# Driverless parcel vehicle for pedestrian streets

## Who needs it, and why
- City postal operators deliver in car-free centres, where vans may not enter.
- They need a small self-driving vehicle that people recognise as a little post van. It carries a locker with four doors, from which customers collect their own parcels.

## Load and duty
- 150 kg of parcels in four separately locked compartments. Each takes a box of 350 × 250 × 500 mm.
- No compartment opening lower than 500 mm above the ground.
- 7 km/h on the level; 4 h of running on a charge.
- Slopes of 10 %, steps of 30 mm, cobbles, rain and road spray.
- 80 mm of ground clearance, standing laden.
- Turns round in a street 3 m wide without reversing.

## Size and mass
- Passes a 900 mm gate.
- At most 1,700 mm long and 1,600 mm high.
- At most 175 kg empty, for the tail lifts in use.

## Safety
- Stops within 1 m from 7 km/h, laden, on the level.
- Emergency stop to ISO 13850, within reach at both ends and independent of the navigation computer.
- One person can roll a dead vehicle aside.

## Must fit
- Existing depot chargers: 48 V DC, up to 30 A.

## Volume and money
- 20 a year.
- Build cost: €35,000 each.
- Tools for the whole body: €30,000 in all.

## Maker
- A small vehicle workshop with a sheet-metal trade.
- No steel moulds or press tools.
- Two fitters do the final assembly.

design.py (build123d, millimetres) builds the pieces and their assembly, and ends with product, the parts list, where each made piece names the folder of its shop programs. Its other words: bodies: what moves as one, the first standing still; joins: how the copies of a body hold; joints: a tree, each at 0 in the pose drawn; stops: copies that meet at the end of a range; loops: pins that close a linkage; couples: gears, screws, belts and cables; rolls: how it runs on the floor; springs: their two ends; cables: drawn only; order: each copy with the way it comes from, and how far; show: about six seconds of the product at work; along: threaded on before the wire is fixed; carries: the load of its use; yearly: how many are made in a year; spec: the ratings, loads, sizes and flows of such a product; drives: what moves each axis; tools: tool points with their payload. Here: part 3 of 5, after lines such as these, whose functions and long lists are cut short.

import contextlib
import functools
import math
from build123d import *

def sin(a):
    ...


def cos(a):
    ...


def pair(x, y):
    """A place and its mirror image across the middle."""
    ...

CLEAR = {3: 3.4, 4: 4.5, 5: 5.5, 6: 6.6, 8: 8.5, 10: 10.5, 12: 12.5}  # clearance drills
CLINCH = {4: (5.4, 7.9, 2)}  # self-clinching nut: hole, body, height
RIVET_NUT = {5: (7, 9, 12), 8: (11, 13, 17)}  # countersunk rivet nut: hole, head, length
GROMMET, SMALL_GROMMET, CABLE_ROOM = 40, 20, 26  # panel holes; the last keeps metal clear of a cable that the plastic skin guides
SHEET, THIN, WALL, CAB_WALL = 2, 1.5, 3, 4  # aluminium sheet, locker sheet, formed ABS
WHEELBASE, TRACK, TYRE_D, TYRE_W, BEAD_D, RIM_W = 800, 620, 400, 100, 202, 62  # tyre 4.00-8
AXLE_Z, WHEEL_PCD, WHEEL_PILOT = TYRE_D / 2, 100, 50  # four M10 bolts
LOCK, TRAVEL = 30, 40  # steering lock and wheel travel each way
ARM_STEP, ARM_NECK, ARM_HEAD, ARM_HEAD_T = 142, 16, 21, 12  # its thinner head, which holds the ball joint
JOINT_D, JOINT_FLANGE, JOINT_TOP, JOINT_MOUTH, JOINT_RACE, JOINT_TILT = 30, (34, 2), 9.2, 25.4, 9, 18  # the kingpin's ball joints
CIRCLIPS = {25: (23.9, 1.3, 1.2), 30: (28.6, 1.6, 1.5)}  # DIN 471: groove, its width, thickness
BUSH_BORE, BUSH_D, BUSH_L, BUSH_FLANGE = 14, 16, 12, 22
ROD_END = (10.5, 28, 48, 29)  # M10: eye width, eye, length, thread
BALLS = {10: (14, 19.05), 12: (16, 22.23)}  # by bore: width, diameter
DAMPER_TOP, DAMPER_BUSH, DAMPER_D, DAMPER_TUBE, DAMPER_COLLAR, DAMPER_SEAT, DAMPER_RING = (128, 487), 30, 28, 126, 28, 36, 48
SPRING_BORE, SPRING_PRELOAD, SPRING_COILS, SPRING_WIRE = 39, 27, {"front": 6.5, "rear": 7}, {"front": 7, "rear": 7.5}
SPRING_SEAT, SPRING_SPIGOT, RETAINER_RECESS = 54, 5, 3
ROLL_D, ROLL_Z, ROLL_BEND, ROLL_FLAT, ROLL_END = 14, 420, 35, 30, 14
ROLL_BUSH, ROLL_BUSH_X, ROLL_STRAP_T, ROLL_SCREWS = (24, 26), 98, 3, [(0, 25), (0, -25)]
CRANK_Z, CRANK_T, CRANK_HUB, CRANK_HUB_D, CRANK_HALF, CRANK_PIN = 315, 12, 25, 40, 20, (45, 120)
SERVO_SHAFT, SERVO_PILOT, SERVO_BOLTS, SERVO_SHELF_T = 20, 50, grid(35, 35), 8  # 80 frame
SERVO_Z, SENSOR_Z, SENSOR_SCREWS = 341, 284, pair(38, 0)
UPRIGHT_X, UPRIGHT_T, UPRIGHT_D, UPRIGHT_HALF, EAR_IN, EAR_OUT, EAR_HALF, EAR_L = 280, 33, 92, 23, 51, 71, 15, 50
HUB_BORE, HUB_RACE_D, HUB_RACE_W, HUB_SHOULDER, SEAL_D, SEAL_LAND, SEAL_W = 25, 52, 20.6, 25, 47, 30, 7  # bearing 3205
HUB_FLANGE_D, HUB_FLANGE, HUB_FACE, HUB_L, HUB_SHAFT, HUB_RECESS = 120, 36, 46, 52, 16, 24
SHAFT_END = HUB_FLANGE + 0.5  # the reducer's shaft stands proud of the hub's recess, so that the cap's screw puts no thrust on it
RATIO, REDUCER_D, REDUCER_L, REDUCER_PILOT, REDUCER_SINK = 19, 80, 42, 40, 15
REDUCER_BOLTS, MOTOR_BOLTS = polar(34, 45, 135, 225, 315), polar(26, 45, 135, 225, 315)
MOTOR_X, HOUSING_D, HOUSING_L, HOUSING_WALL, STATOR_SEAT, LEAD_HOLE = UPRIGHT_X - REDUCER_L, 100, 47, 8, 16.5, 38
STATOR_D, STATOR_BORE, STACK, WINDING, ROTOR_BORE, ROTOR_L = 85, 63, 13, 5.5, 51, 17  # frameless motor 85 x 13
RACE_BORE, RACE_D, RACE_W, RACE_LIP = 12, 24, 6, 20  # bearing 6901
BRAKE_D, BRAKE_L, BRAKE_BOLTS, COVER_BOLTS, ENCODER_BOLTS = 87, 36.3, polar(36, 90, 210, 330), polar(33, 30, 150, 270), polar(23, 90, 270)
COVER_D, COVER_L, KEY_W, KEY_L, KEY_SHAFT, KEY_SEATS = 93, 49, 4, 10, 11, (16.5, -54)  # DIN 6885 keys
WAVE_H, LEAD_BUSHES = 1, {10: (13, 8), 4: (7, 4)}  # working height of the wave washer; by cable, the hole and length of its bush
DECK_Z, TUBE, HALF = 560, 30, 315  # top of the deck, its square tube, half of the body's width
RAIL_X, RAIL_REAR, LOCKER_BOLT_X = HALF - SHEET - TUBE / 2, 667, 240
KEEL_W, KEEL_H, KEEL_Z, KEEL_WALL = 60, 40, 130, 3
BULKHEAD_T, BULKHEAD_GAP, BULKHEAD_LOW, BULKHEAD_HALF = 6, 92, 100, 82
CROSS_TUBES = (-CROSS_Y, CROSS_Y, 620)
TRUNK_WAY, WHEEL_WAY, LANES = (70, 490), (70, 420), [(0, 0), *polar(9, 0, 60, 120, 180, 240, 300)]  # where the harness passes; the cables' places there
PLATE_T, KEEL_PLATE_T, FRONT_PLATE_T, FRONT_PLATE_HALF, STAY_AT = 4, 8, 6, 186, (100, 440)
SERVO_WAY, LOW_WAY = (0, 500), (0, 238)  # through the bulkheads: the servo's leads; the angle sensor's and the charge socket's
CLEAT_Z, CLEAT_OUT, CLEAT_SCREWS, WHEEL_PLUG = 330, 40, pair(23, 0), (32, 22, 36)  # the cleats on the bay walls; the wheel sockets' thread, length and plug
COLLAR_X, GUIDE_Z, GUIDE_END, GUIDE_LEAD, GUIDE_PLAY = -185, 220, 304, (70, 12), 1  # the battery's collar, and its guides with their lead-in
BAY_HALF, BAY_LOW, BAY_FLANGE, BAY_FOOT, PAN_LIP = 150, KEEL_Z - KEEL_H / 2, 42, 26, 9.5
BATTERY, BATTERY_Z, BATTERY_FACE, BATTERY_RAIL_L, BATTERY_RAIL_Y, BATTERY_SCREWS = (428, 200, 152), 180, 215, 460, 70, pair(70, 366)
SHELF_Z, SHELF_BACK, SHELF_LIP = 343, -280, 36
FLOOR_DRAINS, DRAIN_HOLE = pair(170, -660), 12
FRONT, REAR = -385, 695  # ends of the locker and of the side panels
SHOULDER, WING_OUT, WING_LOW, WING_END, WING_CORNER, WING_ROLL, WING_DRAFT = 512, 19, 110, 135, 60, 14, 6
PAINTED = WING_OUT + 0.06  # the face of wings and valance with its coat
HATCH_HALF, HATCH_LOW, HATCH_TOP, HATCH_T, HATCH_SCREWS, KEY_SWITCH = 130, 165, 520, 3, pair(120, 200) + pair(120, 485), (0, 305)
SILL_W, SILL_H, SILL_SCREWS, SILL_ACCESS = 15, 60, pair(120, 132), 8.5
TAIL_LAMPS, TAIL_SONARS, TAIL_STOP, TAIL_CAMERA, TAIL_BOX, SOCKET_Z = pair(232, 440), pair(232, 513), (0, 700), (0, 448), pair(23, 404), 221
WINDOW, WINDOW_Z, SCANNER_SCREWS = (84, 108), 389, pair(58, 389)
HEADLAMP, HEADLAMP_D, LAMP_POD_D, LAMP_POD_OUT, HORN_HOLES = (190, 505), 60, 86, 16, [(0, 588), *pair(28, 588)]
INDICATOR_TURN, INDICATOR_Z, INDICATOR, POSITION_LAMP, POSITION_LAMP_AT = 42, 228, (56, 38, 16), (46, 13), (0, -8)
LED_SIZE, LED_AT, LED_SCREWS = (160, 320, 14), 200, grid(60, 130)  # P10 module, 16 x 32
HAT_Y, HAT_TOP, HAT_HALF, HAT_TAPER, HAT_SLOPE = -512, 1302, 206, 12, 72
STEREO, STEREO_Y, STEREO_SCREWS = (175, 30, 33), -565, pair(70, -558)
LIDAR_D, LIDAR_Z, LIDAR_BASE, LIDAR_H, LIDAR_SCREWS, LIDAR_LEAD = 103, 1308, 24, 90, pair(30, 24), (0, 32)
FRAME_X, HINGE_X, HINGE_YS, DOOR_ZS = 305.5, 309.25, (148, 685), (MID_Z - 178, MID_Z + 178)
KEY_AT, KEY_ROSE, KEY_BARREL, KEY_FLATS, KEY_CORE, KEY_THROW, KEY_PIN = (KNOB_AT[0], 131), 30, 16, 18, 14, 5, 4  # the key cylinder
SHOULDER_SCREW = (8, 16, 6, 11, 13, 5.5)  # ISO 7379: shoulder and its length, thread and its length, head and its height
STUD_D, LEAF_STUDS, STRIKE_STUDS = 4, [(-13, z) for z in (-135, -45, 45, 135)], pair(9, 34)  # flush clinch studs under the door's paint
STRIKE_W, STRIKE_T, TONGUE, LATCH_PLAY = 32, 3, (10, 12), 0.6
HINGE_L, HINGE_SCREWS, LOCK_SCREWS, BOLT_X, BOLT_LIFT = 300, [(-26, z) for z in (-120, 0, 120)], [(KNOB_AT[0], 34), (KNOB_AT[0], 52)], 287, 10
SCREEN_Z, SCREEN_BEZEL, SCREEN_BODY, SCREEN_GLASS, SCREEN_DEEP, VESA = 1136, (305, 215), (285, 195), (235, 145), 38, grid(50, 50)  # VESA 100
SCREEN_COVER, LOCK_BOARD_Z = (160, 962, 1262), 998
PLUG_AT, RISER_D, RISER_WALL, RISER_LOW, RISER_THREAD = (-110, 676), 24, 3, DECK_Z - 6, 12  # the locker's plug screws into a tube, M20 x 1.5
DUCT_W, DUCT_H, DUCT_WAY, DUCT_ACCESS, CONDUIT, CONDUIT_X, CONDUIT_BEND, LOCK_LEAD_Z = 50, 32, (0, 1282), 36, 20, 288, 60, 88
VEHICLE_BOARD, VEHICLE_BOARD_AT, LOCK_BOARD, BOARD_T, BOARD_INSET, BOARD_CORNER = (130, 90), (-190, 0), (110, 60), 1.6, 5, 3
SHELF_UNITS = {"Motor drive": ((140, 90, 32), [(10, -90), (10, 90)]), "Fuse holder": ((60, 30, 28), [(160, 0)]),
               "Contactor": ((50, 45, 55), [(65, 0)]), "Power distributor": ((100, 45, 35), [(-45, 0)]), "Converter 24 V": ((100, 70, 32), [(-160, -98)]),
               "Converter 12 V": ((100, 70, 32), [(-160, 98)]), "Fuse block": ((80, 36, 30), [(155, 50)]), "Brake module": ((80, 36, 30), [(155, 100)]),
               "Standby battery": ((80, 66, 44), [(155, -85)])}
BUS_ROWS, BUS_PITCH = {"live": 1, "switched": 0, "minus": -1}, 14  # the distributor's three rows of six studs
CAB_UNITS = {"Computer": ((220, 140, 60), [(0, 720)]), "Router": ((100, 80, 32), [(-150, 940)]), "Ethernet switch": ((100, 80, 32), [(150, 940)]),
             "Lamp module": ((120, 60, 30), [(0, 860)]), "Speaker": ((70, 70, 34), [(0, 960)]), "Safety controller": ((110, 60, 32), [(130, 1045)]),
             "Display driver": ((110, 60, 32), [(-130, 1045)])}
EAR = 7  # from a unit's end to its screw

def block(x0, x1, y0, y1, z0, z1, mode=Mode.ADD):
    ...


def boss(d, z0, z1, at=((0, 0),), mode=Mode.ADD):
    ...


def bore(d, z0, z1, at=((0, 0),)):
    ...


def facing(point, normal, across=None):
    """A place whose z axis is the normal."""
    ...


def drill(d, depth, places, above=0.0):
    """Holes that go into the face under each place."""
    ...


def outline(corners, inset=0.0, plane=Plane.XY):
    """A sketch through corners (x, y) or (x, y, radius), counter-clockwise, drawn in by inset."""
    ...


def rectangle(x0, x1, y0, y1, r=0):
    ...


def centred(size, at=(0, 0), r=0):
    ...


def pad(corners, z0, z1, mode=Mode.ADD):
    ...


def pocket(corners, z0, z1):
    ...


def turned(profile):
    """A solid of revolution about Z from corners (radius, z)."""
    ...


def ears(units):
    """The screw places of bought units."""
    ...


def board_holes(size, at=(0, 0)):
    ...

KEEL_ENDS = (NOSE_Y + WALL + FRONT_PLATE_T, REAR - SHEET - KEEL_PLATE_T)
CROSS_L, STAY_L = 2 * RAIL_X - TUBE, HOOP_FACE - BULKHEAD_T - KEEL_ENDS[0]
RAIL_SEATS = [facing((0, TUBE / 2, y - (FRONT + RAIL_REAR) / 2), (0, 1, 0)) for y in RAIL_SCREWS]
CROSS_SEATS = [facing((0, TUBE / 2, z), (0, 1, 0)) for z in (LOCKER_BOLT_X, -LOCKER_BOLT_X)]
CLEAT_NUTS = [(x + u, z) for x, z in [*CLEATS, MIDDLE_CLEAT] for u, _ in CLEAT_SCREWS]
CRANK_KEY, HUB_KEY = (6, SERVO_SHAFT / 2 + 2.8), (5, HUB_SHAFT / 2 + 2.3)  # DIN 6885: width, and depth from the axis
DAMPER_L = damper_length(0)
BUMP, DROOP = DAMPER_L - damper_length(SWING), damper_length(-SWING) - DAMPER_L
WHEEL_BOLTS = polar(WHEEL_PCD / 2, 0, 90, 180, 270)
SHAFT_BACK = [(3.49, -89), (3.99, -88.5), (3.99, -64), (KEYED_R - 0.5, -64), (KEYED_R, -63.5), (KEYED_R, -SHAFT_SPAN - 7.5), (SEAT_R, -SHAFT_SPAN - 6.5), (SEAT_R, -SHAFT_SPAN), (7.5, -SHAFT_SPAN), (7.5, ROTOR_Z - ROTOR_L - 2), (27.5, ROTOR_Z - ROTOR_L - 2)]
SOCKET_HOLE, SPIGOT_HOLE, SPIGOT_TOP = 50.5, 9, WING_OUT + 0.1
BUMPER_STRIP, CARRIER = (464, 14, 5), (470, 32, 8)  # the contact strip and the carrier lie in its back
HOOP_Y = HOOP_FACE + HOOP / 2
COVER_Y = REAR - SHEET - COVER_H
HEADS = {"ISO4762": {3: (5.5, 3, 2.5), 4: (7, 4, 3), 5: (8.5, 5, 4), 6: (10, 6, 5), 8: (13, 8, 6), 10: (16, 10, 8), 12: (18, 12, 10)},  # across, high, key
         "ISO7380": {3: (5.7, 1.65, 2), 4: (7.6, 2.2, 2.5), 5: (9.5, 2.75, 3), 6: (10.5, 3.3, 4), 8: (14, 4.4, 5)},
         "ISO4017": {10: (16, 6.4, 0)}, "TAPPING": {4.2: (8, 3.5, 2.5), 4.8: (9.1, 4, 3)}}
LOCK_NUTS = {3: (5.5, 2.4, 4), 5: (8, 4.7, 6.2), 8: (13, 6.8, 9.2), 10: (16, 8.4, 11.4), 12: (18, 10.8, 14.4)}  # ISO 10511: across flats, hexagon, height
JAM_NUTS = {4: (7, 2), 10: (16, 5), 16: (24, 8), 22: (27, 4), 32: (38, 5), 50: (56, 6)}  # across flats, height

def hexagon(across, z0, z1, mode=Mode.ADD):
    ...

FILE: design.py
def make_screw(standard, d, length):
    across, high, key = HEADS[standard][d]
    r, tip = across / 2, (0.4 * d, 0.8 * d) if standard == "TAPPING" else (0.12 * d, 0.12 * d)
    head = {"ISO4762": [(r, 0), (r, 0.9 * high), (r - 0.1 * high, high), (0, high)], "ISO4017": [(0, 0)]}.get(standard, [(r, 0), (r, 0.15 * high), (0.8 * r, 0.6 * high), (0.45 * r, high), (0, high)])
    with BuildPart() as screw:
        add(turned([(0, -length), (d / 2 - tip[0], -length), (d / 2, tip[1] - length), (d / 2, 0), *head]))
        if key:
            hexagon(key, high / 2, high, Mode.SUBTRACT)
        else:
            hexagon(across, 0, high)
    return screw.part


def make_lock_nut(d):
    across, body, high = LOCK_NUTS[d]
    with BuildPart() as nut:
        hexagon(across, 0, body)
        boss(across - 0.6, body, high)
        bore(d, 0, high)
    return nut.part


def make_thin_nut(d):
    with BuildPart() as nut:
        hexagon(JAM_NUTS[d][0], 0, JAM_NUTS[d][1])
        bore(d, 0, JAM_NUTS[d][1])
    return nut.part


def make_sleeve(inside, outside, length, start=0):
    with BuildPart() as sleeve:
        boss(outside, start, start + length)
        bore(inside, start, start + length)
    return sleeve.part


def make_cone(inside, foot, top, length):
    return turned([(inside / 2, 0), (foot / 2, 0), (foot / 2, 1), (top / 2, length), (inside / 2, length)])


def make_valance_spacer():
    """Its spigot passes through the valance, so that the screw clamps metal only."""
    r = SPIGOT_HOLE / 2 - 0.2
    return turned([(3.2, 0), (7, 0), (7, WING_OUT - WALL), (r, WING_OUT - WALL), (r, SPIGOT_TOP), (3.2, SPIGOT_TOP)])


def make_shoulder_screw():
    """Its shoulder's face lies on z = 0."""
    d, length, thread, reach, head, high = SHOULDER_SCREW
    with BuildPart() as screw:
        add(turned([(0, -reach), (thread / 2 - 0.7, -reach), (thread / 2, 0.7 - reach), (thread / 2, 0), (d / 2, 0), (d / 2, length), (head / 2, length), (head / 2, length + high), (0, length + high)]))
        hexagon(4, length + high - 3, length + high, Mode.SUBTRACT)
    return screw.part


def make_wave_washer():
    """Three waves, at its working height."""
    rise = (WAVE_H - 0.3) / 2
    edges = [Edge.make_spline([(r * cos(a), r * sin(a), rise + rise * cos(3 * a)) for a in range(0, 360, 10)], periodic=True) for r in (RACE_LIP / 2, RACE_D / 2 - 0.2)]
    with BuildPart() as washer:
        extrude(Face.make_surface_from_curves(*edges), 0.3, dir=(0, 0, 1))
    return washer.part


def make_lead_bush(d):
    """Seals and grips a lead where it leaves a case; it is drawn a little into its hole."""
    hole, length = LEAD_BUSHES[d]
    return turned([(d / 2, -length), (hole / 2 - 0.4, -length), (hole / 2 + 0.15, 1 - length), (hole / 2 + 0.15, 0), (hole / 2 + 1, 0), (hole / 2 + 1, 2), (d / 2 + 1, 5), (d / 2, 5)])

def make_clinch_nut():
    hole, body, high = CLINCH[4]
    return turned([(2, -0.9), (hole / 2, -0.9), (hole / 2, 0), (body / 2, 0), (body / 2, high), (2, high)])


def make_clinch_stud(length):
    """Its head, which is pressed flush into the sheet, is left out"""
    r = STUD_D / 2
    return turned([(0, 0), (r, 0), (r, length - 0.3), (r - 0.3, length), (0, length)])


def make_hole_plug():
    with BuildPart() as plug:
        add(make_grommet(DUCT_ACCESS, THIN))
        boss(DUCT_ACCESS, 0, 2)
    return plug.part


def make_rivet_nut(d):
    hole, head, length = RIVET_NUT[d]
    return turned([(d / 2, 0), (head / 2, 0), (hole / 2, (hole - head) / 2), (hole / 2, -length), (d / 2, -length)])


def make_grommet(hole, t):
    inside, lip = 0.38 * hole, hole / 2 + 3
    return turned([(inside, 2), (lip, 2), (lip, 0), (hole / 2, 0), (hole / 2, -t), (hole / 2 + 1, -t), (hole / 2 - 1, -t - 3), (inside, -t - 3)])


def make_entry_grommet(t):
    """Closed by a membrane that is pierced for each cable, and holds it."""
    with BuildPart() as grommet:  # all seven places are pierced here, though the unused ones stay shut
        add(make_grommet(GROMMET, t))
        boss(GROMMET - 4, -t - 3, -t - 1.5)
        bore(8, -t - 3, 0, LANES[:1])
        bore(6, -t - 3, 0, LANES[1:])
    return grommet.part


def make_drain_valve():
    """Its slit lips let water out and keep spray from coming in."""
    r = DRAIN_HOLE / 2
    with BuildPart() as valve:
        add(turned([(r - 2, 0.8), (r + 2, 0.8), (r + 2, 0), (r, 0), (r, -SHEET), (r + 0.8, -SHEET), (r - 1, -SHEET - 3), (1.5, -14), (0, -14), (0, -13), (r - 2, -SHEET - 2)]))
        block(-r, r, -0.1, 0.1, -14, -11, Mode.SUBTRACT)
    return valve.part


def make_key():
    with BuildPart() as key:
        with BuildSketch():
            SlotOverall(KEY_L, KEY_W)
        extrude(amount=KEY_W)
    return key.part


def make_circlip(d):
    groove, _, thick = CIRCLIPS[d]
    r = groove / 2
    with BuildPart() as clip:
        boss(groove + 5, 0, thick, [(0, 0.6)])
        block(-6, 6, -r - 4, 3 - r, 0, thick)
        bore(groove, 0, thick)
        block(-2, 2, -r - 5, 0, 0, thick, Mode.SUBTRACT)
        bore(2, 0, thick, pair(4, -r - 2))
    return clip.part


def make_post(d, across, length, stud):
    with BuildPart() as post:
        hexagon(across, 0, length)
        boss(d, -stud, 0)
        bore(d, length - 3 * d, length)
    return post.part


# ---------------------------------------------------------------- bought running gear
TREAD_BLOCKS, VALVE_R, DISC_Z = 40, BEAD_D / 2 - 10, UPRIGHT_X + HUB_FACE - TRACK / 2
DAMPER_EYE, DAMPER_SLEEVE, DAMPER_ROD, PISTON = 26, 18, 10, (22, 8)
TUBE_END = DAMPER_L - DAMPER_TUBE
SERVO_FLANGE, SERVO_GEAR, SERVO_H, SERVO_THREAD = (88, 10), (80, 90), 180, 14
BRAKE_DISC, BRAKE_PLATE, BRAKE_HUB, ENCODER_H, ENCODER_EAR = 6, 5, (24, 18), 9, 2.5
REDUCER_NOSE = HUB_SHOULDER - HUB_RACE_W  # its pilot clamps the hub bearing's outer ring


def make_bush():
    return turned([(BUSH_BORE / 2, 1), (BUSH_FLANGE / 2, 1), (BUSH_FLANGE / 2, 0), (BUSH_D / 2, 0), (BUSH_D / 2, 1.8 - BUSH_L), (BUSH_D / 2 - 0.5, 1 - BUSH_L), (BUSH_BORE / 2, 1 - BUSH_L)])


def make_rod_end():
    """The ball's bore runs along Z and the stud points to -x."""
    (width, eye, length, _), r = ROD_END, 5
    with BuildPart() as body:
        boss(eye, -width / 2, width / 2)
        with Locations(Location((-length, 0, 0), (0, 90, 0))):
            add(turned([(0, 0), (r - 1, 0), (r, 1), (r, length - eye / 2 - 1), (r - 1.5, length - eye / 2 + 2), (0, length - eye / 2 + 2)]))
        for side in (1, -1):
            bore(eye - 5, side * (width / 2 - 1), side * width / 2)
        Sphere(BALLS[10][1] / 2 + 0.03, mode=Mode.SUBTRACT)
    return body.part


def make_ball_joint():
    """Pressed in from below: its flange takes the wheel's load, and a circlip keeps it."""
    r, half, mouth, (groove, slot, _) = JOINT_D / 2 + 0.015, ARM_HEAD_T / 2, JOINT_MOUTH / 2, CIRCLIPS[JOINT_D]
    rim, low, race = JOINT_FLANGE[0] / 2, -half - JOINT_FLANGE[1], BALLS[12][1] / 2
    with BuildPart() as housing:
        add(turned([(0, -JOINT_RACE / 2), (race + 0.3, -JOINT_RACE / 2), (mouth, low), (rim, low), (rim, -half), (r, -half), (r, half), (groove / 2, half), (groove / 2, half + slot),
                    (r - 0.1, half + slot), (r - 0.5, JOINT_TOP), (mouth, JOINT_TOP), (race + 0.3, JOINT_RACE / 2), (0, JOINT_RACE / 2)]))
        Sphere(race + 0.03, mode=Mode.SUBTRACT)
    return housing.part


def make_roll_bush():
    """One half, with the bar's axis along X. It is drawn a little into the bar, which it grips."""
    with BuildPart() as half:
        pad(centred(ROLL_BUSH), 0, ROLL_BUSH[1] / 2)
        drill(ROLL_D - 0.3, ROLL_BUSH[0], [facing((ROLL_BUSH[0] / 2, 0, 0), (1, 0, 0))])
    return half.part


def make_roll_strap():
    (width, size), t = ROLL_BUSH, ROLL_STRAP_T
    with BuildPart() as strap:
        pad(centred((width, size + 2 * t)), 0, size + t)
        fillet(strap.edges().filter_by(Axis.X).group_by(Axis.Z)[-1], t + 1)
        pad(centred((width, 2 * ROLL_SCREWS[0][1] + 22), r=8), 0, t)
        pocket(centred(ROLL_BUSH), 0, size)
        bore(CLEAR[8], 0, t, ROLL_SCREWS)
    return strap.part


def make_rod_end_ball(d):
    width, ball = BALLS[d]
    with BuildPart() as part:
        Sphere(ball / 2)
        boss(ball + 1, -width / 2, width / 2, mode=Mode.INTERSECT)
        bore(d, -width, width)
    return part.part


def damper_eye(z):
    with Locations(Location((0, 0, z), (90, 0, 0))):
        Cylinder(DAMPER_EYE / 2, 16)
        Cylinder(DAMPER_SLEEVE / 2 + 0.03, DAMPER_EYE + 10, mode=Mode.SUBTRACT)


def make_damper_tube():
    """The damper stands along Z from its lower eye."""
    ring = DAMPER_L - DAMPER_RING
    with BuildPart() as damper:
        boss(DAMPER_D, TUBE_END, DAMPER_L - 14)
        boss(SPRING_SEAT, ring, ring + 6)
        boss(SPRING_BORE - 1, ring - SPRING_SPIGOT, ring)
        boss(14, DAMPER_L - 14, DAMPER_L - 7)
        damper_eye(DAMPER_L)
        bore(PISTON[0] + 0.1, TUBE_END + 6, DAMPER_L - 20)
        bore(DAMPER_ROD + 0.1, TUBE_END, TUBE_END + 6)
    return damper.part


def make_damper_rod():
    """With its piston, which ends the droop, and its bump stop."""
    piston = TUBE_END + 6 + DROOP
    with BuildPart() as rod:
        boss(DAMPER_ROD, DAMPER_COLLAR, piston)
        boss(PISTON[0], piston, piston + PISTON[1])
        boss(DAMPER_D - 2, DAMPER_SEAT, TUBE_END - BUMP)
        boss(16, 7, DAMPER_COLLAR - 6)
        boss(DAMPER_D, DAMPER_COLLAR - 6, DAMPER_COLLAR)
        damper_eye(0)
    return rod.part


def make_spring_retainer():
    """Slid in under the squeezed spring, it drops over the rod's collar, which then shuts it in. Its spigot centres the spring."""
    rod, collar, spigot, rim, seat = DAMPER_ROD / 2 + 0.5, DAMPER_D / 2 + 0.1, SPRING_BORE / 2 - 0.5, SPRING_SEAT / 2, DAMPER_SEAT - DAMPER_COLLAR
    top, floor = seat + SPRING_SPIGOT, seat - RETAINER_RECESS - 0.5
    with BuildPart() as retainer:
        add(turned([(rod, 0), (collar, 0), (collar, -RETAINER_RECESS), (collar + 4, -RETAINER_RECESS), (rim, seat - 5), (rim, seat), (spigot, seat),
                    (spigot, top - 1), (spigot - 1, top), (collar, top), (collar, floor), (rod, floor)]))
        block(-SPRING_SEAT, 0, 0.2 - rod, rod - 0.2, -RETAINER_RECESS, top, Mode.SUBTRACT)
        block(-SPRING_SEAT, 0, 0.8 - collar, collar - 0.8, floor, top, Mode.SUBTRACT)  # lets the bump stop pass
    return retainer.part


def tyre_section(inset):
    wide, inner, outer = TYRE_W / 2 - 0.7 * inset, BEAD_D / 2 + inset, TYRE_D / 2 - inset
    return outline(rectangle(inner, outer, -wide, wide, 44 - inset), plane=Plane.XZ)


def make_tyre():
    with BuildPart() as tyre:
        revolve(tyre_section(0), Axis.Z)
        add(make_sleeve(BEAD_D, BEAD_D + 32, RIM_W, -RIM_W / 2))
        revolve(tyre_section(7), Axis.Z, mode=Mode.SUBTRACT)
        bore(BEAD_D + 36, 13 - RIM_W / 2, RIM_W / 2 - 13)
        for side in (1, -1):
            bore(BEAD_D + 24, side * RIM_W / 2, side * TYRE_W)
            for z, floor in ((7, 3), (21, 6)):
                add(make_sleeve(TYRE_D - 2 * floor, TYRE_D + 2, 3, side * z - 1.5), mode=Mode.SUBTRACT)
        with PolarLocations(TYRE_D / 2 - 10, TREAD_BLOCKS):
            with Locations(*[Location((0, 0, side * 35), (0, -side * 42, 0)) for side in (1, -1)]):
                Box(6, 4, 26, mode=Mode.SUBTRACT)
    return tyre.part


def make_inner_tube():
    with BuildPart() as inner:
        revolve(tyre_section(7.4), Axis.Z)
        with Locations(Location((VALVE_R, 0, 9), (0, 90, 0))):
            Cylinder(3.5, 21, align=(Align.CENTER, Align.CENTER, Align.MIN))
        boss(8, 5, 35, [(VALVE_R, 0)])
        revolve(tyre_section(9.4), Axis.Z, mode=Mode.SUBTRACT)
    return inner.part


def make_rim():
    r, w, t = BEAD_D / 2, RIM_W / 2, 2
    with BuildPart() as rim:
        add(turned([(r - t, -w - t), (r + 11, -w - t), (r + 11, -w), (r, -w), (r, w), (r + 11, w), (r + 11, w + t), (r - t, w + t), (r - t, DISC_Z + 4), (WHEEL_PILOT / 2, DISC_Z + 4), (WHEEL_PILOT / 2, DISC_Z), (r - t, DISC_Z)]))
        bore(CLEAR[10], DISC_Z, DISC_Z + 4, WHEEL_BOLTS)
        bore(10, DISC_Z, DISC_Z + 4, [(VALVE_R, 0)])
        drill(10, 4, [facing((r + 1, 0, 9), (1, 0, 0))])
    return rim.part


def raceway(r, width):
    return [(r, 0.25 * width), (r - 0.8, 0.4 * width), (r - 0.8, 0.6 * width), (r, 0.75 * width)]


def make_inner_ring(inside, land, width):
    return turned([(inside / 2, 0), (land / 2, 0), *raceway(land / 2, width), (land / 2, width), (inside / 2, width)])


def make_outer_ring(land, outside, width):
    """With the balls, cage and seals as one ring"""
    return turned([(land / 2 + 0.05, 0.3), (outside / 2 - 2, 0.3), (outside / 2 - 2, 0), (outside / 2, 0), (outside / 2, width), (outside / 2 - 2, width), (outside / 2 - 2, width - 0.3), (land / 2 + 0.05, width - 0.3), *raceway(land / 2 + 0.05, width)[::-1]])


def make_shaft_seal():
    r, big = SEAL_LAND / 2, SEAL_D / 2
    return turned([(r, 0), (big - 0.6, 0), (big, 0.7), (big, SEAL_W - 0.7), (big - 0.6, SEAL_W), (big - 2.4, SEAL_W), (big - 2.4, 2), (r + 2.2, 2), (r + 2.2, SEAL_W - 0.4), (r, 5), (r + 1.4, 1.4), (r, 0.7)])


def make_reducer_case():
    """The reducer's output face lies on z = 0."""
    with BuildPart() as case:
        add(turned([(22, -1), (22, REDUCER_NOSE), (HUB_RACE_D / 2 - 0.02, REDUCER_NOSE), (HUB_RACE_D / 2 - 0.02, 0), (REDUCER_D / 2, 0), (REDUCER_D / 2, -REDUCER_L), (REDUCER_PILOT / 2, -REDUCER_L),
                    (REDUCER_PILOT / 2, 2.5 - REDUCER_L), (9, 2.5 - REDUCER_L), (9, 4 - REDUCER_L), (11.05, 4 - REDUCER_L), (11.05, -20), (20.05, -20), (20.05, -4), (HUB_SHAFT / 2 + 0.05, -4), (HUB_SHAFT / 2 + 0.05, -1)]))
        bore(6, -15, 0, REDUCER_BOLTS)
        bore(5, -REDUCER_L, 11 - REDUCER_L, MOTOR_BOLTS)
    return case.part


def make_reducer_input():
    with BuildPart() as sun:
        boss(22, 4.05 - REDUCER_L, -20.05)
        bore(KEY_SHAFT, -REDUCER_L, -24)
        block(-KEY_W / 2, KEY_W / 2, 0, KEY_SHAFT / 2 + 1.8, -REDUCER_L, -24, Mode.SUBTRACT)
    return sun.part


def make_reducer_output():
    """The planet carrier and its keyed shaft."""
    end = SHAFT_END
    with BuildPart() as carrier:
        add(turned([(0, -19.95), (20, -19.95), (20, -4.05), (HUB_SHAFT / 2 - 0.01, -4.05), (HUB_SHAFT / 2 - 0.01, end - 0.5), (HUB_SHAFT / 2 - 0.5, end), (0, end)]))
        block(0, HUB_KEY[1] - 0.3, -HUB_KEY[0] / 2, HUB_KEY[0] / 2, 5, 30)
        bore(5, end - 16, end)
    return carrier.part


def stator_slots(mode):
    with Locations((0, 0, STACK / 2)):
        with PolarLocations(36, 18):
            Box(5, 6, STACK, mode=mode)


def make_stator():
    with BuildPart() as stack:
        add(make_sleeve(STATOR_BORE, STATOR_D, STACK))
        stator_slots(Mode.SUBTRACT)
    return stack.part


def make_windings():
    with BuildPart() as windings:
        for z in (-WINDING, STACK):
            add(make_sleeve(STATOR_BORE + 2.6, STATOR_D - 4.4, WINDING, z))
        stator_slots(Mode.ADD)
    return windings.part


def make_rotor():
    outside = STATOR_BORE - 1.2
    with BuildPart() as rotor:
        add(make_sleeve(ROTOR_BORE, outside, ROTOR_L, (STACK - ROTOR_L) / 2))
        with Locations((0, 0, STACK / 2)):
            with PolarLocations(outside / 2, 20):
                Box(5, 0.5, ROTOR_L, mode=Mode.SUBTRACT)  # between the magnets
    return rotor.part


def make_brake_body():
    with BuildPart() as body:
        boss(BRAKE_D, BRAKE_DISC + BRAKE_PLATE + 0.2, BRAKE_L)
        boss(8, 0, BRAKE_L, BRAKE_BOLTS)
        bore(BRAKE_HUB[0] + 1, 0, BRAKE_L)
        bore(4.3, 0, BRAKE_L, BRAKE_BOLTS)
        bore(4, BRAKE_L - 10, BRAKE_L, COVER_BOLTS)
        bore(3, BRAKE_L - 8, BRAKE_L, ENCODER_BOLTS)
    return body.part


def make_brake_plate():
    with BuildPart() as plate:
        add(make_sleeve(BRAKE_HUB[0] + 1, BRAKE_D - 1, BRAKE_PLATE, BRAKE_DISC))
        bore(8.4, 0, BRAKE_L, BRAKE_BOLTS)
    return plate.part


def make_brake_disc():
    with BuildPart() as disc:
        boss(62, 0, BRAKE_DISC)
        boss(BRAKE_HUB[0], 0, BRAKE_HUB[1])
        bore(KEY_SHAFT, 0, BRAKE_L)
        block(-KEY_W / 2, KEY_W / 2, 0, KEY_SHAFT / 2 + 1.8, 0, BRAKE_L, Mode.SUBTRACT)
    return disc.part


def make_encoder():
    with BuildPart() as case:
        boss(36, 0, ENCODER_H)
        pad(centred((8, 54), r=3.5), 0, ENCODER_EAR)
        bore(CLEAR[3], 0, ENCODER_H, ENCODER_BOLTS)
        bore(24.4, 1, ENCODER_H - 1)
        bore(12.2, 0, ENCODER_H - 1)
    return case.part


def make_encoder_disc():
    r = SHAFT_BACK[1][0] + 0.02
    return turned([(r, 0.5), (6, 0.5), (6, 3), (12, 3), (12, 4), (6, 4), (6, ENCODER_H - 1.2), (r, ENCODER_H - 1.2)])


def make_servo_case():
    """Flange, planetary gear, and the motor with its drive on top."""
    with BuildPart() as case:
        pad(centred((SERVO_FLANGE[0],) * 2, r=6), 0, SERVO_FLANGE[1])
        boss(SERVO_PILOT, -4, 0)
        boss(SERVO_GEAR[0], 0, SERVO_GEAR[1])
        pad(centred((60, 60), r=8), SERVO_GEAR[1], SERVO_H)
        bore(CLEAR[6], 0, SERVO_FLANGE[1], SERVO_BOLTS)
        bore(26.1, -4, 10)
        bore(50.1, 10, 30)
    return case.part


def make_servo_output():
    shoulder, end = CRANK_Z + CRANK_T - SERVO_Z, CRANK_Z + CRANK_T - CRANK_HUB + 1 - SERVO_Z
    with BuildPart() as shaft:
        add(turned([(0, end), (SERVO_SHAFT / 2 - 0.5, end), (SERVO_SHAFT / 2 - 0.01, end + 0.5), (SERVO_SHAFT / 2 - 0.01, shoulder), (13, shoulder), (13, 10.05), (25, 10.05), (25, 29.95), (0, 29.95)]))
        block(0, CRANK_KEY[1] - 0.3, -CRANK_KEY[0] / 2, CRANK_KEY[0] / 2, end + 2, shoulder - 2)
        bore(6, end, end + SERVO_THREAD)
    return shaft.part


def make_magnet_screw():
    with BuildPart() as screw:
        add(turned([(0, -12), (2.3, -12), (3, -11.3), (3, 0), (14, 0), (14, 3), (0, 3)]))
        hexagon(13, 3, 8)
    return screw.part


def make_angle_sensor():
    with BuildPart() as sensor:
        boss(50, 0, 22)
        pad(centred((90, 16), r=7), 0, 4)
        boss(29.6, -7, 0)
        bore(CLEAR[4], 0, 4, SENSOR_SCREWS)
    return sensor.part


# ---------------------------------------------------------------- bought electrics and fittings
EAR_T, TERMINALS = 4, 8  # ears and terminal strip of a boxed unit
UNITS = {**SHELF_UNITS, **CAB_UNITS}
BATTERY_TAB, BATTERY_PLUG = 3, (70, BATTERY[2] - 50)
SCANNER_DEEP, SCANNER_EAR, CAMERA_L, JUNCTION, ISOLATOR = 75, 5, 22, (110, 40, 26), (60, 60, 45)
LOCK_BODY, LOCK_SPAN, BOLT_TIP, SLIDER = (28, FRAME_X - SHEET - 273), (8, 149), -7, (14, 40)
RELEASE_STEM, RELEASE_Z, RELEASE_WINDOW = (4, 6), KEY_AT[1] - KEY_THROW + KEY_PIN / 2 + 0.5, 24  # the ledge by which a key lifts the tongue
HINGE_KNUCKLE, HINGE_PIN, HINGE_LEAF, HINGE_PITCH = 7, 3, 1.5, 30


def make_unit(name):
    """A boxed unit with an ear at each end. Its terminals stand in a row along its middle."""
    length, width, high = UNITS[name][0]
    with BuildPart() as unit:
        pad(centred((length, width), r=4), 0, high - TERMINALS)
        pad(centred((length + 4 * EAR, 18), r=5), 0, EAR_T)
        bore(CLEAR[4], 0, EAR_T, pair(length / 2 + EAR, 0))
        if name == "Speaker":
            add(turned([(0, 0), (width / 2 - 2, 0), (width / 2 - 2, high), (width / 2 - 6, high), (9, high - 6), (0, high - 3)]))
        elif name == "Power distributor":
            boss(11, 0, high, [(BUS_PITCH * (k - 2.5), BUS_PITCH * row) for k in range(6) for row in BUS_ROWS.values()])
        else:
            block(4 - length / 2, length / 2 - 4, -7, 7, 0, high)
        if width >= 70 and name != "Speaker":
            with Locations(*[(0, side * y, high - TERMINALS + 3) for side in (1, -1) for y in range(14, width // 2 - 2, 8)]):
                Box(length - 10, 2, 6)  # cooling fins
    return unit.part


def make_isolator():
    """Its neck passes through the hatch from inside, and is turned with a loose key; its two terminals are on top."""
    with BuildPart() as switch:
        pad(centred(ISOLATOR[:2], r=5), -ISOLATOR[2], 0)
        add(turned([(0, 0), (11, 0), (11, HATCH_T + 6), (10, HATCH_T + 7), (0, HATCH_T + 7)]))
        block(-1.5, 1.5, -6, 6, 0, HATCH_T + 7, Mode.SUBTRACT)
    return switch.part


def make_battery():
    """Its face, with the handle and the plug, lies on x = 0."""
    length, width, high = BATTERY
    top = BATTERY_SCREWS[0][1] - BATTERY_Z
    with BuildPart() as pack:
        block(-length, 0, -width / 2, width / 2, 0, high)
        fillet(pack.edges().filter_by(Axis.X), 5)
        block(0, BATTERY_TAB, -width / 2, width / 2, 0, top + 10)
        block(0, 36, -60, 40, 50, 66)
        block(BATTERY_TAB, 26, -48, 28, 50, 66, Mode.SUBTRACT)
        block(0, 40, BATTERY_PLUG[0] - 22, BATTERY_PLUG[0] + 22, BATTERY_PLUG[1] - 36, BATTERY_PLUG[1])
        drill(CLEAR[4], BATTERY_TAB, [facing((BATTERY_TAB, y, top), (1, 0, 0)) for y, _ in BATTERY_SCREWS])
    return pack.part


def make_scanner():
    """Its ears lie behind the front plate; it looks along -z."""
    with BuildPart() as scanner:
        pad(centred((WINDOW[0] - 2, WINDOW[1] - 2), r=5), 0, SCANNER_DEEP)
        pad(centred((WINDOW[0] - 2, 36), (0, 19 - WINDOW[1] / 2), 5), -FRONT_PLATE_T, 0)
        with Locations(Location((0, 16, 26), (90, 0, 0))):
            Cylinder(34, 64)
        pad(centred((2 * SCANNER_SCREWS[0][0] + 16, 20), r=5), 0, SCANNER_EAR)
        bore(CLEAR[4], 0, SCANNER_EAR, [(x, 0) for x, _ in SCANNER_SCREWS])
    return scanner.part


def make_lidar():
    with BuildPart() as base:
        boss(LIDAR_D, 0, LIDAR_BASE)
        bore(5, 0, 10, LIDAR_SCREWS)
    return base.part


def make_lidar_window():
    return turned([(0, LIDAR_BASE), (LIDAR_D / 2 - 2, LIDAR_BASE), (LIDAR_D / 2 - 2, LIDAR_H - 10), (LIDAR_D / 2, LIDAR_H - 10), (LIDAR_D / 2, LIDAR_H, 3), (0, LIDAR_H)])


def make_stereo_camera():
    """It hangs from z = 0."""
    width, deep, high = STEREO
    with BuildPart() as camera:
        block(-width / 2, width / 2, -deep / 2, deep / 2, -high, 0)
        fillet(camera.edges().filter_by(Axis.Y), 12)
        drill(18, 2, [facing((x, -deep / 2, -high / 2), (0, -1, 0)) for x in (60, -60)])
        bore(3, -6, 0, [(x, y - STEREO_Y) for x, y in STEREO_SCREWS])
    return camera.part


def fitting(head, shank, length):
    """A round panel fitting: its head is a profile from the rim inward, and its shank goes through the panel."""
    return turned([(0, -length), (shank / 2 - 0.8, -length), (shank / 2, 0.8 - length), (shank / 2, 0), *head])


def make_camera():
    return fitting([(17, 0), (17, 4), (14, 7), (9, 7), (9, 5), (0, 8)], 22, CAMERA_L)


def make_sonar():
    return fitting([(11, 0), (11, 2), (8, 3), (8, 2.5), (0, 2.5)], 16, 20)


def make_tail_lamp():
    return fitting([(17, 0), (17, 9, 8), (0, 9)], 22, 18)


def make_headlamp():
    r = HEADLAMP_D / 2
    return turned([(0, 0), (r, 0), (r, LAMP_POD_OUT - 3), (r - 3, LAMP_POD_OUT), (r / 2, LAMP_POD_OUT + 3), (0, LAMP_POD_OUT + 4)])


def make_indicator():
    with BuildPart() as lamp:
        pad(centred(INDICATOR[:2], r=8), 0, INDICATOR[2])
        fillet(lamp.edges().group_by(Axis.Z)[-1], 5)
        pocket(centred(POSITION_LAMP, POSITION_LAMP_AT, 4), INDICATOR[2] / 2, INDICATOR[2])
        add(turned([(0, -9), (5.5, -9), (6.2, -8), (6.2, 0), (0, 0)]))
    return lamp.part


def make_position_lamp():
    """The clear lens under the indicator's amber one."""
    with BuildPart() as lens:
        pad(centred(POSITION_LAMP, POSITION_LAMP_AT, 4), INDICATOR[2] / 2, INDICATOR[2] + 1)
        fillet(lens.edges().group_by(Axis.Z)[-1], 0.8)
    return lens.part


def make_stop_body():
    with BuildPart() as body:
        add(fitting([(14.75, 0), (14.75, 11), (0, 11)], 22, 30))
        bore(14.1, -6, 11)
        bore(18.1, -6, 2)
    return body.part


def make_stop_head():
    return turned([(0, -1), (9, -1), (9, 2), (7, 2), (7, 17), (20, 17, 1.5), (20, 34, 9), (0, 34)])


def make_stop_contacts():
    with BuildPart() as contacts:
        pad(centred((30, 38), r=2), -52, -16)
        bore(22, -30, -16)
    return contacts.part


def make_reset_button():
    return fitting([(9, 0), (9, 2), (6, 2), (6, 3), (0, 3)], 16, 26)


def make_key_switch():
    with BuildPart() as switch:
        add(fitting([(14, 0), (14, 3), (12, 5), (0, 5)], 22, 40))
        block(-1, 1, -5, 5, 1, 5, Mode.SUBTRACT)
    return switch.part


def make_charge_socket():
    return fitting([(36, 0), (36, 4), (32, 8), (18, 8), (18, 4), (0, 4)], 50, 50)


def make_socket_cap():
    return turned([(0, 4), (18, 4), (18, 13, 4), (0, 13)])


def make_locker_plug():
    return fitting([(14, 0), (14, 5), (10, 5), (10, 34), (0, 34)], 20, RISER_THREAD)


def make_wheel_plug():
    """The socket, with its angled plug on it; the leads leave downward."""
    thread, length, plug = WHEEL_PLUG
    return fitting([(plug / 2 + 3, 0), (plug / 2 + 3, 4), (plug / 2 - 2, 4), (plug / 2 - 2, 10), (plug / 2, 10), (plug / 2, CLEAT_OUT + 10, 4), (0, CLEAT_OUT + 10)], thread, length)


def make_aerial_coupler():
    return fitting([(13, 0), (13, 3), (9, 3), (9, 16), (0, 16)], SMALL_GROMMET + 0.3, 4)


def make_key_cylinder():
    with BuildPart() as barrel:
        add(fitting([(KEY_ROSE / 2, 0), (KEY_ROSE / 2, 1), (KEY_ROSE / 2 - 3, 3), (0, 3)], 22, KEY_BARREL))
        for side in (1, -1):
            block(side * KEY_FLATS / 2, side * KEY_ROSE, -KEY_ROSE, KEY_ROSE, -KEY_BARREL, 0, Mode.SUBTRACT)
        bore(KEY_CORE + 0.1, -KEY_BARREL, 3)
        bore(KEY_CORE + 4.1, 1, 3)
    return barrel.part


def make_key_core():
    """Half a turn of the key, and its crank pin has lifted the latch's tongue by 9.5."""
    back = -KEY_BARREL - 0.05
    with BuildPart() as core:
        boss(KEY_CORE, back, 3)
        boss(KEY_CORE + 4, 1.05, 3)
        boss(KEY_CORE + 4, back - 2, back)
        boss(KEY_PIN, BOLT_X + 1 - HALF, back, [(0, -KEY_THROW)])
        block(-1, 1, -4.5, 4.5, -8, 3, Mode.SUBTRACT)
    return core.part


def make_satellite_antenna():
    return fitting([(20, 0), (20, 26), (75, 40), (75, 46), (40, 58, 60), (0, 60)], 16, 14)


def make_aerial():
    return fitting([(40, 0), (38, 55, 14), (0, 55)], 16, 14)


def make_junction_box():
    with BuildPart() as box:
        pad(centred(JUNCTION[:2], r=5), 0, JUNCTION[2])
        bore(4, 0, 8, [(x, 0) for x, _ in TAIL_BOX])
    return box.part


def make_radar():
    with BuildPart() as radar:
        pad(centred((36, 56), r=4), 0, 16)
    return radar.part


def make_contact_strip():
    with BuildPart() as strip:
        pad(centred(BUMPER_STRIP[:2], r=2), 0, BUMPER_STRIP[2])
    return strip.part


def make_led_module():
    width, tall, deep = LED_SIZE
    with BuildPart() as module:
        block(-width / 2, width / 2, -tall / 2, tall / 2, 0, deep - 2)
        with Locations((0, 0, deep - 2)):
            with GridLocations(20, 20, width // 20, tall // 20):
                Box(15, 15, 2)  # clusters of four lamps
        bore(3, 0, 6, LED_SCREWS)
    return module.part


def make_screen():
    with BuildPart() as screen:
        pad(centred(SCREEN_BEZEL, r=28), 0, 8)
        fillet(screen.edges().group_by(Axis.Z)[-1], 4)
        pad(centred(SCREEN_BODY, r=15), -SCREEN_DEEP, 0)
        pocket(centred([size + 3 for size in SCREEN_GLASS], r=5.5), 5, 8)
        bore(4, -SCREEN_DEEP, 9 - SCREEN_DEEP, VESA)
    return screen.part


def make_screen_glass():
    with BuildPart() as glass:
        pad(centred(SCREEN_GLASS, r=4), 5, 6.5)
    return glass.part


def hinge_leaf(x0, x1, length, first):
    """A leaf toward -y from the hinge's axis, with every second knuckle."""
    starts = [HINGE_PITCH * k - HINGE_L / 2 for k in range(HINGE_L // HINGE_PITCH)]
    block(x0, x1, -length, -HINGE_KNUCKLE / 2 - 1.5, -HINGE_L / 2, HINGE_L / 2)
    for z in starts[first::2]:
        boss(HINGE_KNUCKLE, z + 0.1, z + HINGE_PITCH - 0.1)
        block(x0, x1, -length, 0, z + 0.1, z + HINGE_PITCH - 0.1)


def make_fixed_leaf():
    face = FRAME_X - HINGE_X
    with BuildPart() as leaf:
        hinge_leaf(face, face + HINGE_LEAF, 32, 0)
        boss(HINGE_PIN, -HINGE_L / 2, HINGE_L / 2)
        drill(CLEAR[4], HINGE_LEAF, [facing((face + HINGE_LEAF, y, z), (1, 0, 0)) for y, z in HINGE_SCREWS])
    return leaf.part


def make_door_leaf():
    face = HALF - SHEET - HINGE_X
    with BuildPart() as leaf:
        hinge_leaf(face - HINGE_LEAF, face, 20, 1)
        bore(HINGE_PIN + 0.1, -HINGE_L / 2, HINGE_L / 2)
        drill(CLEAR[4], HINGE_LEAF, [facing((face, y, z), (1, 0, 0)) for y, z in LEAF_STUDS])
    return leaf.part


def make_lock_body():
    """A slam latch with a gear motor and a door switch; its tongue stands on the Z axis. The key cylinder reaches into its window."""
    back = FRAME_X - SHEET - BOLT_X
    with BuildPart() as body:
        block(back - LOCK_BODY[1], back, -LOCK_BODY[0] / 2, LOCK_BODY[0] / 2, *LOCK_SPAN)
        pocket(centred([size + 0.1 for size in TONGUE]), LOCK_SPAN[0], SLIDER[0])
        pocket(centred((TONGUE[0] + 0.1, TONGUE[1] + 4.1)), SLIDER[0], SLIDER[1] + BOLT_LIFT)
        pocket(centred([size + 0.4 for size in RELEASE_STEM], ((RELEASE_STEM[0] - TONGUE[0]) / 2, 0)), SLIDER[1], KEY_AT[1])
        block(-TONGUE[0] / 2 - 0.2, back, -RELEASE_WINDOW / 2, RELEASE_WINDOW / 2, KEY_AT[1] - 14, KEY_AT[1] + 14, Mode.SUBTRACT)
        drill(4, 8, [facing((back, 0, z), (1, 0, 0)) for _, z in LOCK_SCREWS])
    return body.part


def make_lock_bolt():
    """The closing door's strike lifts it by its 45 degree bevel."""
    half = TONGUE[0] / 2
    with BuildPart() as bolt:
        side = outline([(-half, BOLT_TIP), (1 - half, BOLT_TIP), (half, BOLT_TIP + TONGUE[0] - 1), (half, SLIDER[0]), (-half, SLIDER[0])], plane=Plane.XZ)
        extrude(side, TONGUE[1] / 2, both=True)
        pad(centred((TONGUE[0], TONGUE[1] + 4)), *SLIDER)
        pad(centred(RELEASE_STEM, (RELEASE_STEM[0] / 2 - half, 0)), SLIDER[1], RELEASE_Z)
        block(-half, half + 3, -KEY_THROW - 3, KEY_THROW + 3, RELEASE_Z, RELEASE_Z + 4)
    return bolt.part


# ---------------------------------------------------------------- places and order of assembly
UP, DOWN, X, Y = (0, 0, 1), (0, 0, -1), (1, 0, 0), (0, 1, 0)
MINUS_X, MINUS_Y, FLIP, HERE = (-1, 0, 0), (0, -1, 0), Rot(180, 0, 0), Location()
# Screws that go into metal have a dry locking patch, and through bolts have lock nuts. Those that bear on ABS are only nipped up.
SCREW_NAMES = {"ISO4762": "Cap screw M", "ISO7380": "Button screw M", "ISO4017": "Wheel bolt M", "TAPPING": "Tapping screw "}
PLACES, SCREWS, LINK_HEADS, BODIES, STEPS = {}, {}, {}, {"frame": []}, [[]]
JOINS, JOINTS, STOPS, LOOPS, COUPLES, SPRINGS, DRIVES, WHEELS, CABLES = ([] for _ in range(9))


def spot(at, x=0, y=0, z=0):
    return [round(v, 4) for v in (at * Pos(x, y, z)).position]


def heading(at, way):
    return [round(v, 5) + 0 for v in (at * Pos(*way)).position - at.position]


def step(copies, way, travel, then=(), **more):
    """One step of assembly; then lists further moves on the way out."""
    way_in = {"path": [[round(v * travel, 3) for v in way], *map(list, then)]} if then else {"from": way, "travel": travel}
    STEPS[-1].append({"put": copies, **({**way_in, **more} if STEPS[-1] else {})})


def lay(name, at, body="frame"):
    PLACES.setdefault(name, []).append(at)
    BODIES.setdefault(body, []).append(f"{name}-{len(PLACES[name])}")
    return BODIES[body][-1]


def join(how, copy, *others):
    JOINS.extend([copy, other, how] for other in others)


def put(name, at, way=UP, travel=0, body="frame", then=(), **joins):
    """One piece, brought in along one of its own axes, and what it is pressed, glued or welded to."""
    copy = lay(name, at, body)
    step([copy], heading(at, way), travel, then)
    for how, others in joins.items():
        join(how, copy, *([others] if isinstance(others, str) else others))
    return copy

def unit(parts, at, way=UP, travel=0, then=()):
    """The parts of one bought unit, each on its body."""
    copies = [lay(name, at, body) for name, body in parts.items()]
    step(copies, heading(at, way), travel, then)
    return copies


def each(name, places, travel, body="frame", way=UP, then=(), **joins):
    """Copies of a small part; those that come the same way go in one step."""
    ways = {}
    for at in places:
        ways.setdefault(tuple(heading(at, way)), []).append(lay(name, at, body))
    for world, copies in ways.items():
        step(copies, list(world), travel, then)
        for how, other in joins.items():
            JOINS.extend([copy, other, how] for copy in copies)


def screws(standard, d, length, places, body="frame", then=(), sunk=0):
    name = f"{SCREW_NAMES[standard]}{d}x{length}"
    SCREWS[name] = (standard, d, length)
    each(name, places, length + sunk + 2, body, then=then)


@contextlib.contextmanager
def group(name, at, way, travel, **more):
    """What is built on the bench first."""
    STEPS.append([])
    yield
    steps = STEPS.pop()
    STEPS[-1].append({"group": name, "steps": steps})
    step(["@" + name], heading(at, way), travel, **more)


def above(at, offsets, z):
    return [at * Pos(x, y, z) for x, y in offsets]


def below(at, offsets, z):
    return [at * Pos(x, y, z) * FLIP for x, y in offsets]


def across(y):
    """A plate across the robot, its back at y: its x is the robot's, its y is up."""
    return facing((0, y, 0), MINUS_Y, X)


def lengthwise(x):
    """A plate along the robot, its right face at x: its x is the robot's y, its y is up."""
    return facing((x, 0, 0), X, Y)


def rearward(y):
    return facing((0, y, 0), Y, MINUS_X)


def overturned(z, y=0):
    return Pos(0, y, z) * Rot(0, 180, 0)


def joint(name, kind, on, moves, at, axis, limits=None, **more):
    JOINTS.append({"name": name, "type": kind, "on": on, "moves": moves, "at": spot(at), "axis": heading(at, axis), **({"range": limits} if limits else {}), **more})


def panel_fitting(name, at, thickness, d, length):
    put(name, at, UP, length + 5)
    put(f"Panel nut M{d}", at * Pos(0, 0, -thickness) * FLIP, UP, length)


def stop_button(name, at, thickness, then=()):
    body, head = unit({"Stop button body": "frame", "Stop button head": name}, at, UP, 35)
    put("Panel nut M22", at * Pos(0, 0, -thickness) * FLIP, UP, 30, then=then)
    put("Stop contacts", at, DOWN, 20, then=then, clamp=body)
    joint(name, "slide", "frame", name, at, DOWN, [0, 5], holds_by=[head, body])
    STOPS.extend({"joint": name, "at": end, "between": [head, body]} for end in (0, 5))


AXLE_FRAMES = {"front": Pos(0, -WHEELBASE / 2, 0), "rear": Pos(0, WHEELBASE / 2, 0) * Rot(0, 0, 180)}  # their y axes point to the middle
CORNERS = {"front left": ("front", 1), "front right": ("front", -1), "rear right": ("rear", 1), "rear left": ("rear", -1)}
OUTSIDE = BULKHEAD_GAP / 2 + BULKHEAD_T
DECK, SHELF, BAY_WALLS = Pos(0, 0, DECK_Z), Pos(0, 0, SHELF_Z), [across(BAY_HALF), Rot(0, 0, 180) * across(BAY_HALF)]
FRONT_FACE, HOOP_AT, TAIL, VALANCE_AT = across(KEEL_ENDS[0]), across(HOOP_Y), rearward(REAR), rearward(REAR) * Pos(0, 0, PAINTED)
VEHICLE_BOARD_PLACE = Pos(*VEHICLE_BOARD_AT, SHELF_Z + 8)
SCREEN_BACK = rearward(COVER_Y)
LOCK_BOARD_PLACE = SCREEN_BACK * Pos(0, LOCK_BOARD_Z, 8)
LIDAR, OUT_OF_DOOR = Pos(0, HAT_Y, LIDAR_Z), [(600, 0, 0)]


def corner_frame(corner):
    """The corner lies at +x of this frame; side is the way along its y axis to the robot's middle."""
    axle, side = CORNERS[corner]
    return AXLE_FRAMES[axle] * Rot(0, 0, 90 - 90 * side), side


def build_frame():
    keel = put("Keel", facing((0, sum(KEEL_ENDS) / 2, KEEL_Z), Y, X))
    walls = []
    for number, at in enumerate(BAY_WALLS, 1):
        with group(f"bay wall {number}", at, Y, 80):
            walls.append(put("Bay wall", at, weld=keel))
            nuts = [facing((side * (HALF - 2 * SHEET), z, BAY_HALF - y), (-side, 0, 0)) for y, z in HATCH_SCREWS + SILL_SCREWS if y > 0 for side in (1, -1)]
            nuts += above(HERE, CLEAT_NUTS, SHEET)
            each("Clinch nut", [at * nut for nut in nuts], 4, press=walls[-1])
    put("Belly pan", Pos(0, 0, BAY_LOW - SHEET), DOWN, 20, weld=[keel, *walls])
    for y in (BATTERY_RAIL_Y, -BATTERY_RAIL_Y):
        put("Battery rail", facing((0, y, BATTERY_Z - TUBE / 2), X, Y), Y, 420, weld=keel)
    for turn, wall in zip((HERE, FLIP), walls):
        put("Battery guide", Pos(0, 0, GUIDE_Z) * turn, MINUS_Y, 60, then=[(0, 0, 400)], weld=wall)
    collar = put("Battery collar", lengthwise(COLLAR_X), Y, 340, weld=walls)
    with group("power shelf", SHELF, UP, 240):
        shelf = put("Power shelf", SHELF, weld=[*walls, collar])
        each("Clinch nut", below(SHELF, ears(SHELF_UNITS), 0) + [facing((BATTERY_FACE - SHEET, y, z), MINUS_X) for y, z in BATTERY_SCREWS], 4, press=shelf)
        each("Board standoff", above(SHELF, board_holes(VEHICLE_BOARD, VEHICLE_BOARD_AT), 0), 10, way=DOWN, press=shelf)
    bulkheads = []
    for axle in AXLE_FRAMES.values():
        inner = put("Bulkhead", axle * across(OUTSIDE), UP, 400, weld=keel)
        shelves = [put(name, axle * Pos(0, 0, z), MINUS_Y, 100, weld=inner) for name, z in (("Servo shelf", SERVO_Z), ("Sensor shelf", SENSOR_Z))]
        bulkheads += [inner, put("Bulkhead", axle * across(BULKHEAD_T - OUTSIDE), UP, 300, weld=[keel, *shelves])]
    rails = [put("Deck rail", facing((side * RAIL_X, (FRONT + RAIL_REAR) / 2, DECK_Z - TUBE / 2), Y, (0, 0, side)), Y, 40, weld=[*walls, bulkheads[0], *bulkheads[2:]]) for side in (1, -1)]
    crosses = [put("Cross tube", facing((0, y, DECK_Z - TUBE / 2), X, Y), Y, 40, weld=rails) for y in CROSS_TUBES]
    for cross, inner in zip(crosses, bulkheads[::2]):
        join("weld", cross, inner)  # stitched above and below; the top seam is dressed flush for the locker
    stays = [put("Nose stay", facing((x, KEEL_ENDS[0] + STAY_L / 2, z), Y, X), DOWN, 30, weld=bulkheads[1]) for x, z in pair(*STAY_AT)]
    put("Front plate", FRONT_FACE, UP, 30, weld=[keel, *stays])
    put("Keel plate", across(REAR - SHEET), DOWN, 30, weld=keel)
    for tubes, name, d, seats in ((rails, "Deck rail", 5, RAIL_SEATS), (crosses, "Cross tube", 8, CROSS_SEATS)):
        for copy, at in zip(tubes, PLACES[name]):
            each(f"Rivet nut M{d}", [at * seat for seat in seats], 20, crimp=copy)
    return walls, rails


def build_steering(name):
    axle, body = AXLE_FRAMES[name], f"{name} bellcrank"
    put("Bellcrank", axle * Pos(0, 0, CRANK_Z + CRANK_T), Y, 90, body)
    servo = unit({"Servo case": "frame", "Servo output": body}, axle * Pos(0, 0, SERVO_Z), UP, 270)
    screws("ISO4762", 6, 20, above(axle, SERVO_BOLTS, SERVO_Z + SERVO_FLANGE[1]))
    put("Magnet screw", axle * Pos(0, 0, CRANK_Z + CRANK_T - CRANK_HUB) * FLIP, UP, 40, body)
    put("Angle sensor", axle * Pos(0, 0, SENSOR_Z) * FLIP, UP, 20)
    screws("ISO4762", 4, 8, below(axle, SENSOR_SCREWS, SENSOR_Z - 4))
    each("Bulkhead grommet", above(axle * rearward(OUTSIDE), [*pair(*TRUNK_WAY), SERVO_WAY, LOW_WAY], 0), 12)
    each("Bulkhead grommet", above(axle * across(-OUTSIDE), pair(*TRUNK_WAY) + [LOW_WAY] * (name == "rear"), 0), 12)
    joint(f"{name} steering", "hinge", "frame", body, axle * Pos(0, 0, CRANK_Z), UP, [-LOCK, LOCK])
    DRIVES.append({"joint": f"{name} steering", "by": servo, "rated": 54, "peak": 150, "speed": 60})


def drive_frames(corner):
    """Frames on the wheel's axis, with z outward: the upright's, and that of the motor, whose leads face the middle."""
    at, side = corner_frame(corner)
    return at * facing((UPRIGHT_X, 0, AXLE_Z), X, Y), at * facing((MOTOR_X, 0, AXLE_Z), X, (0, side, 0))
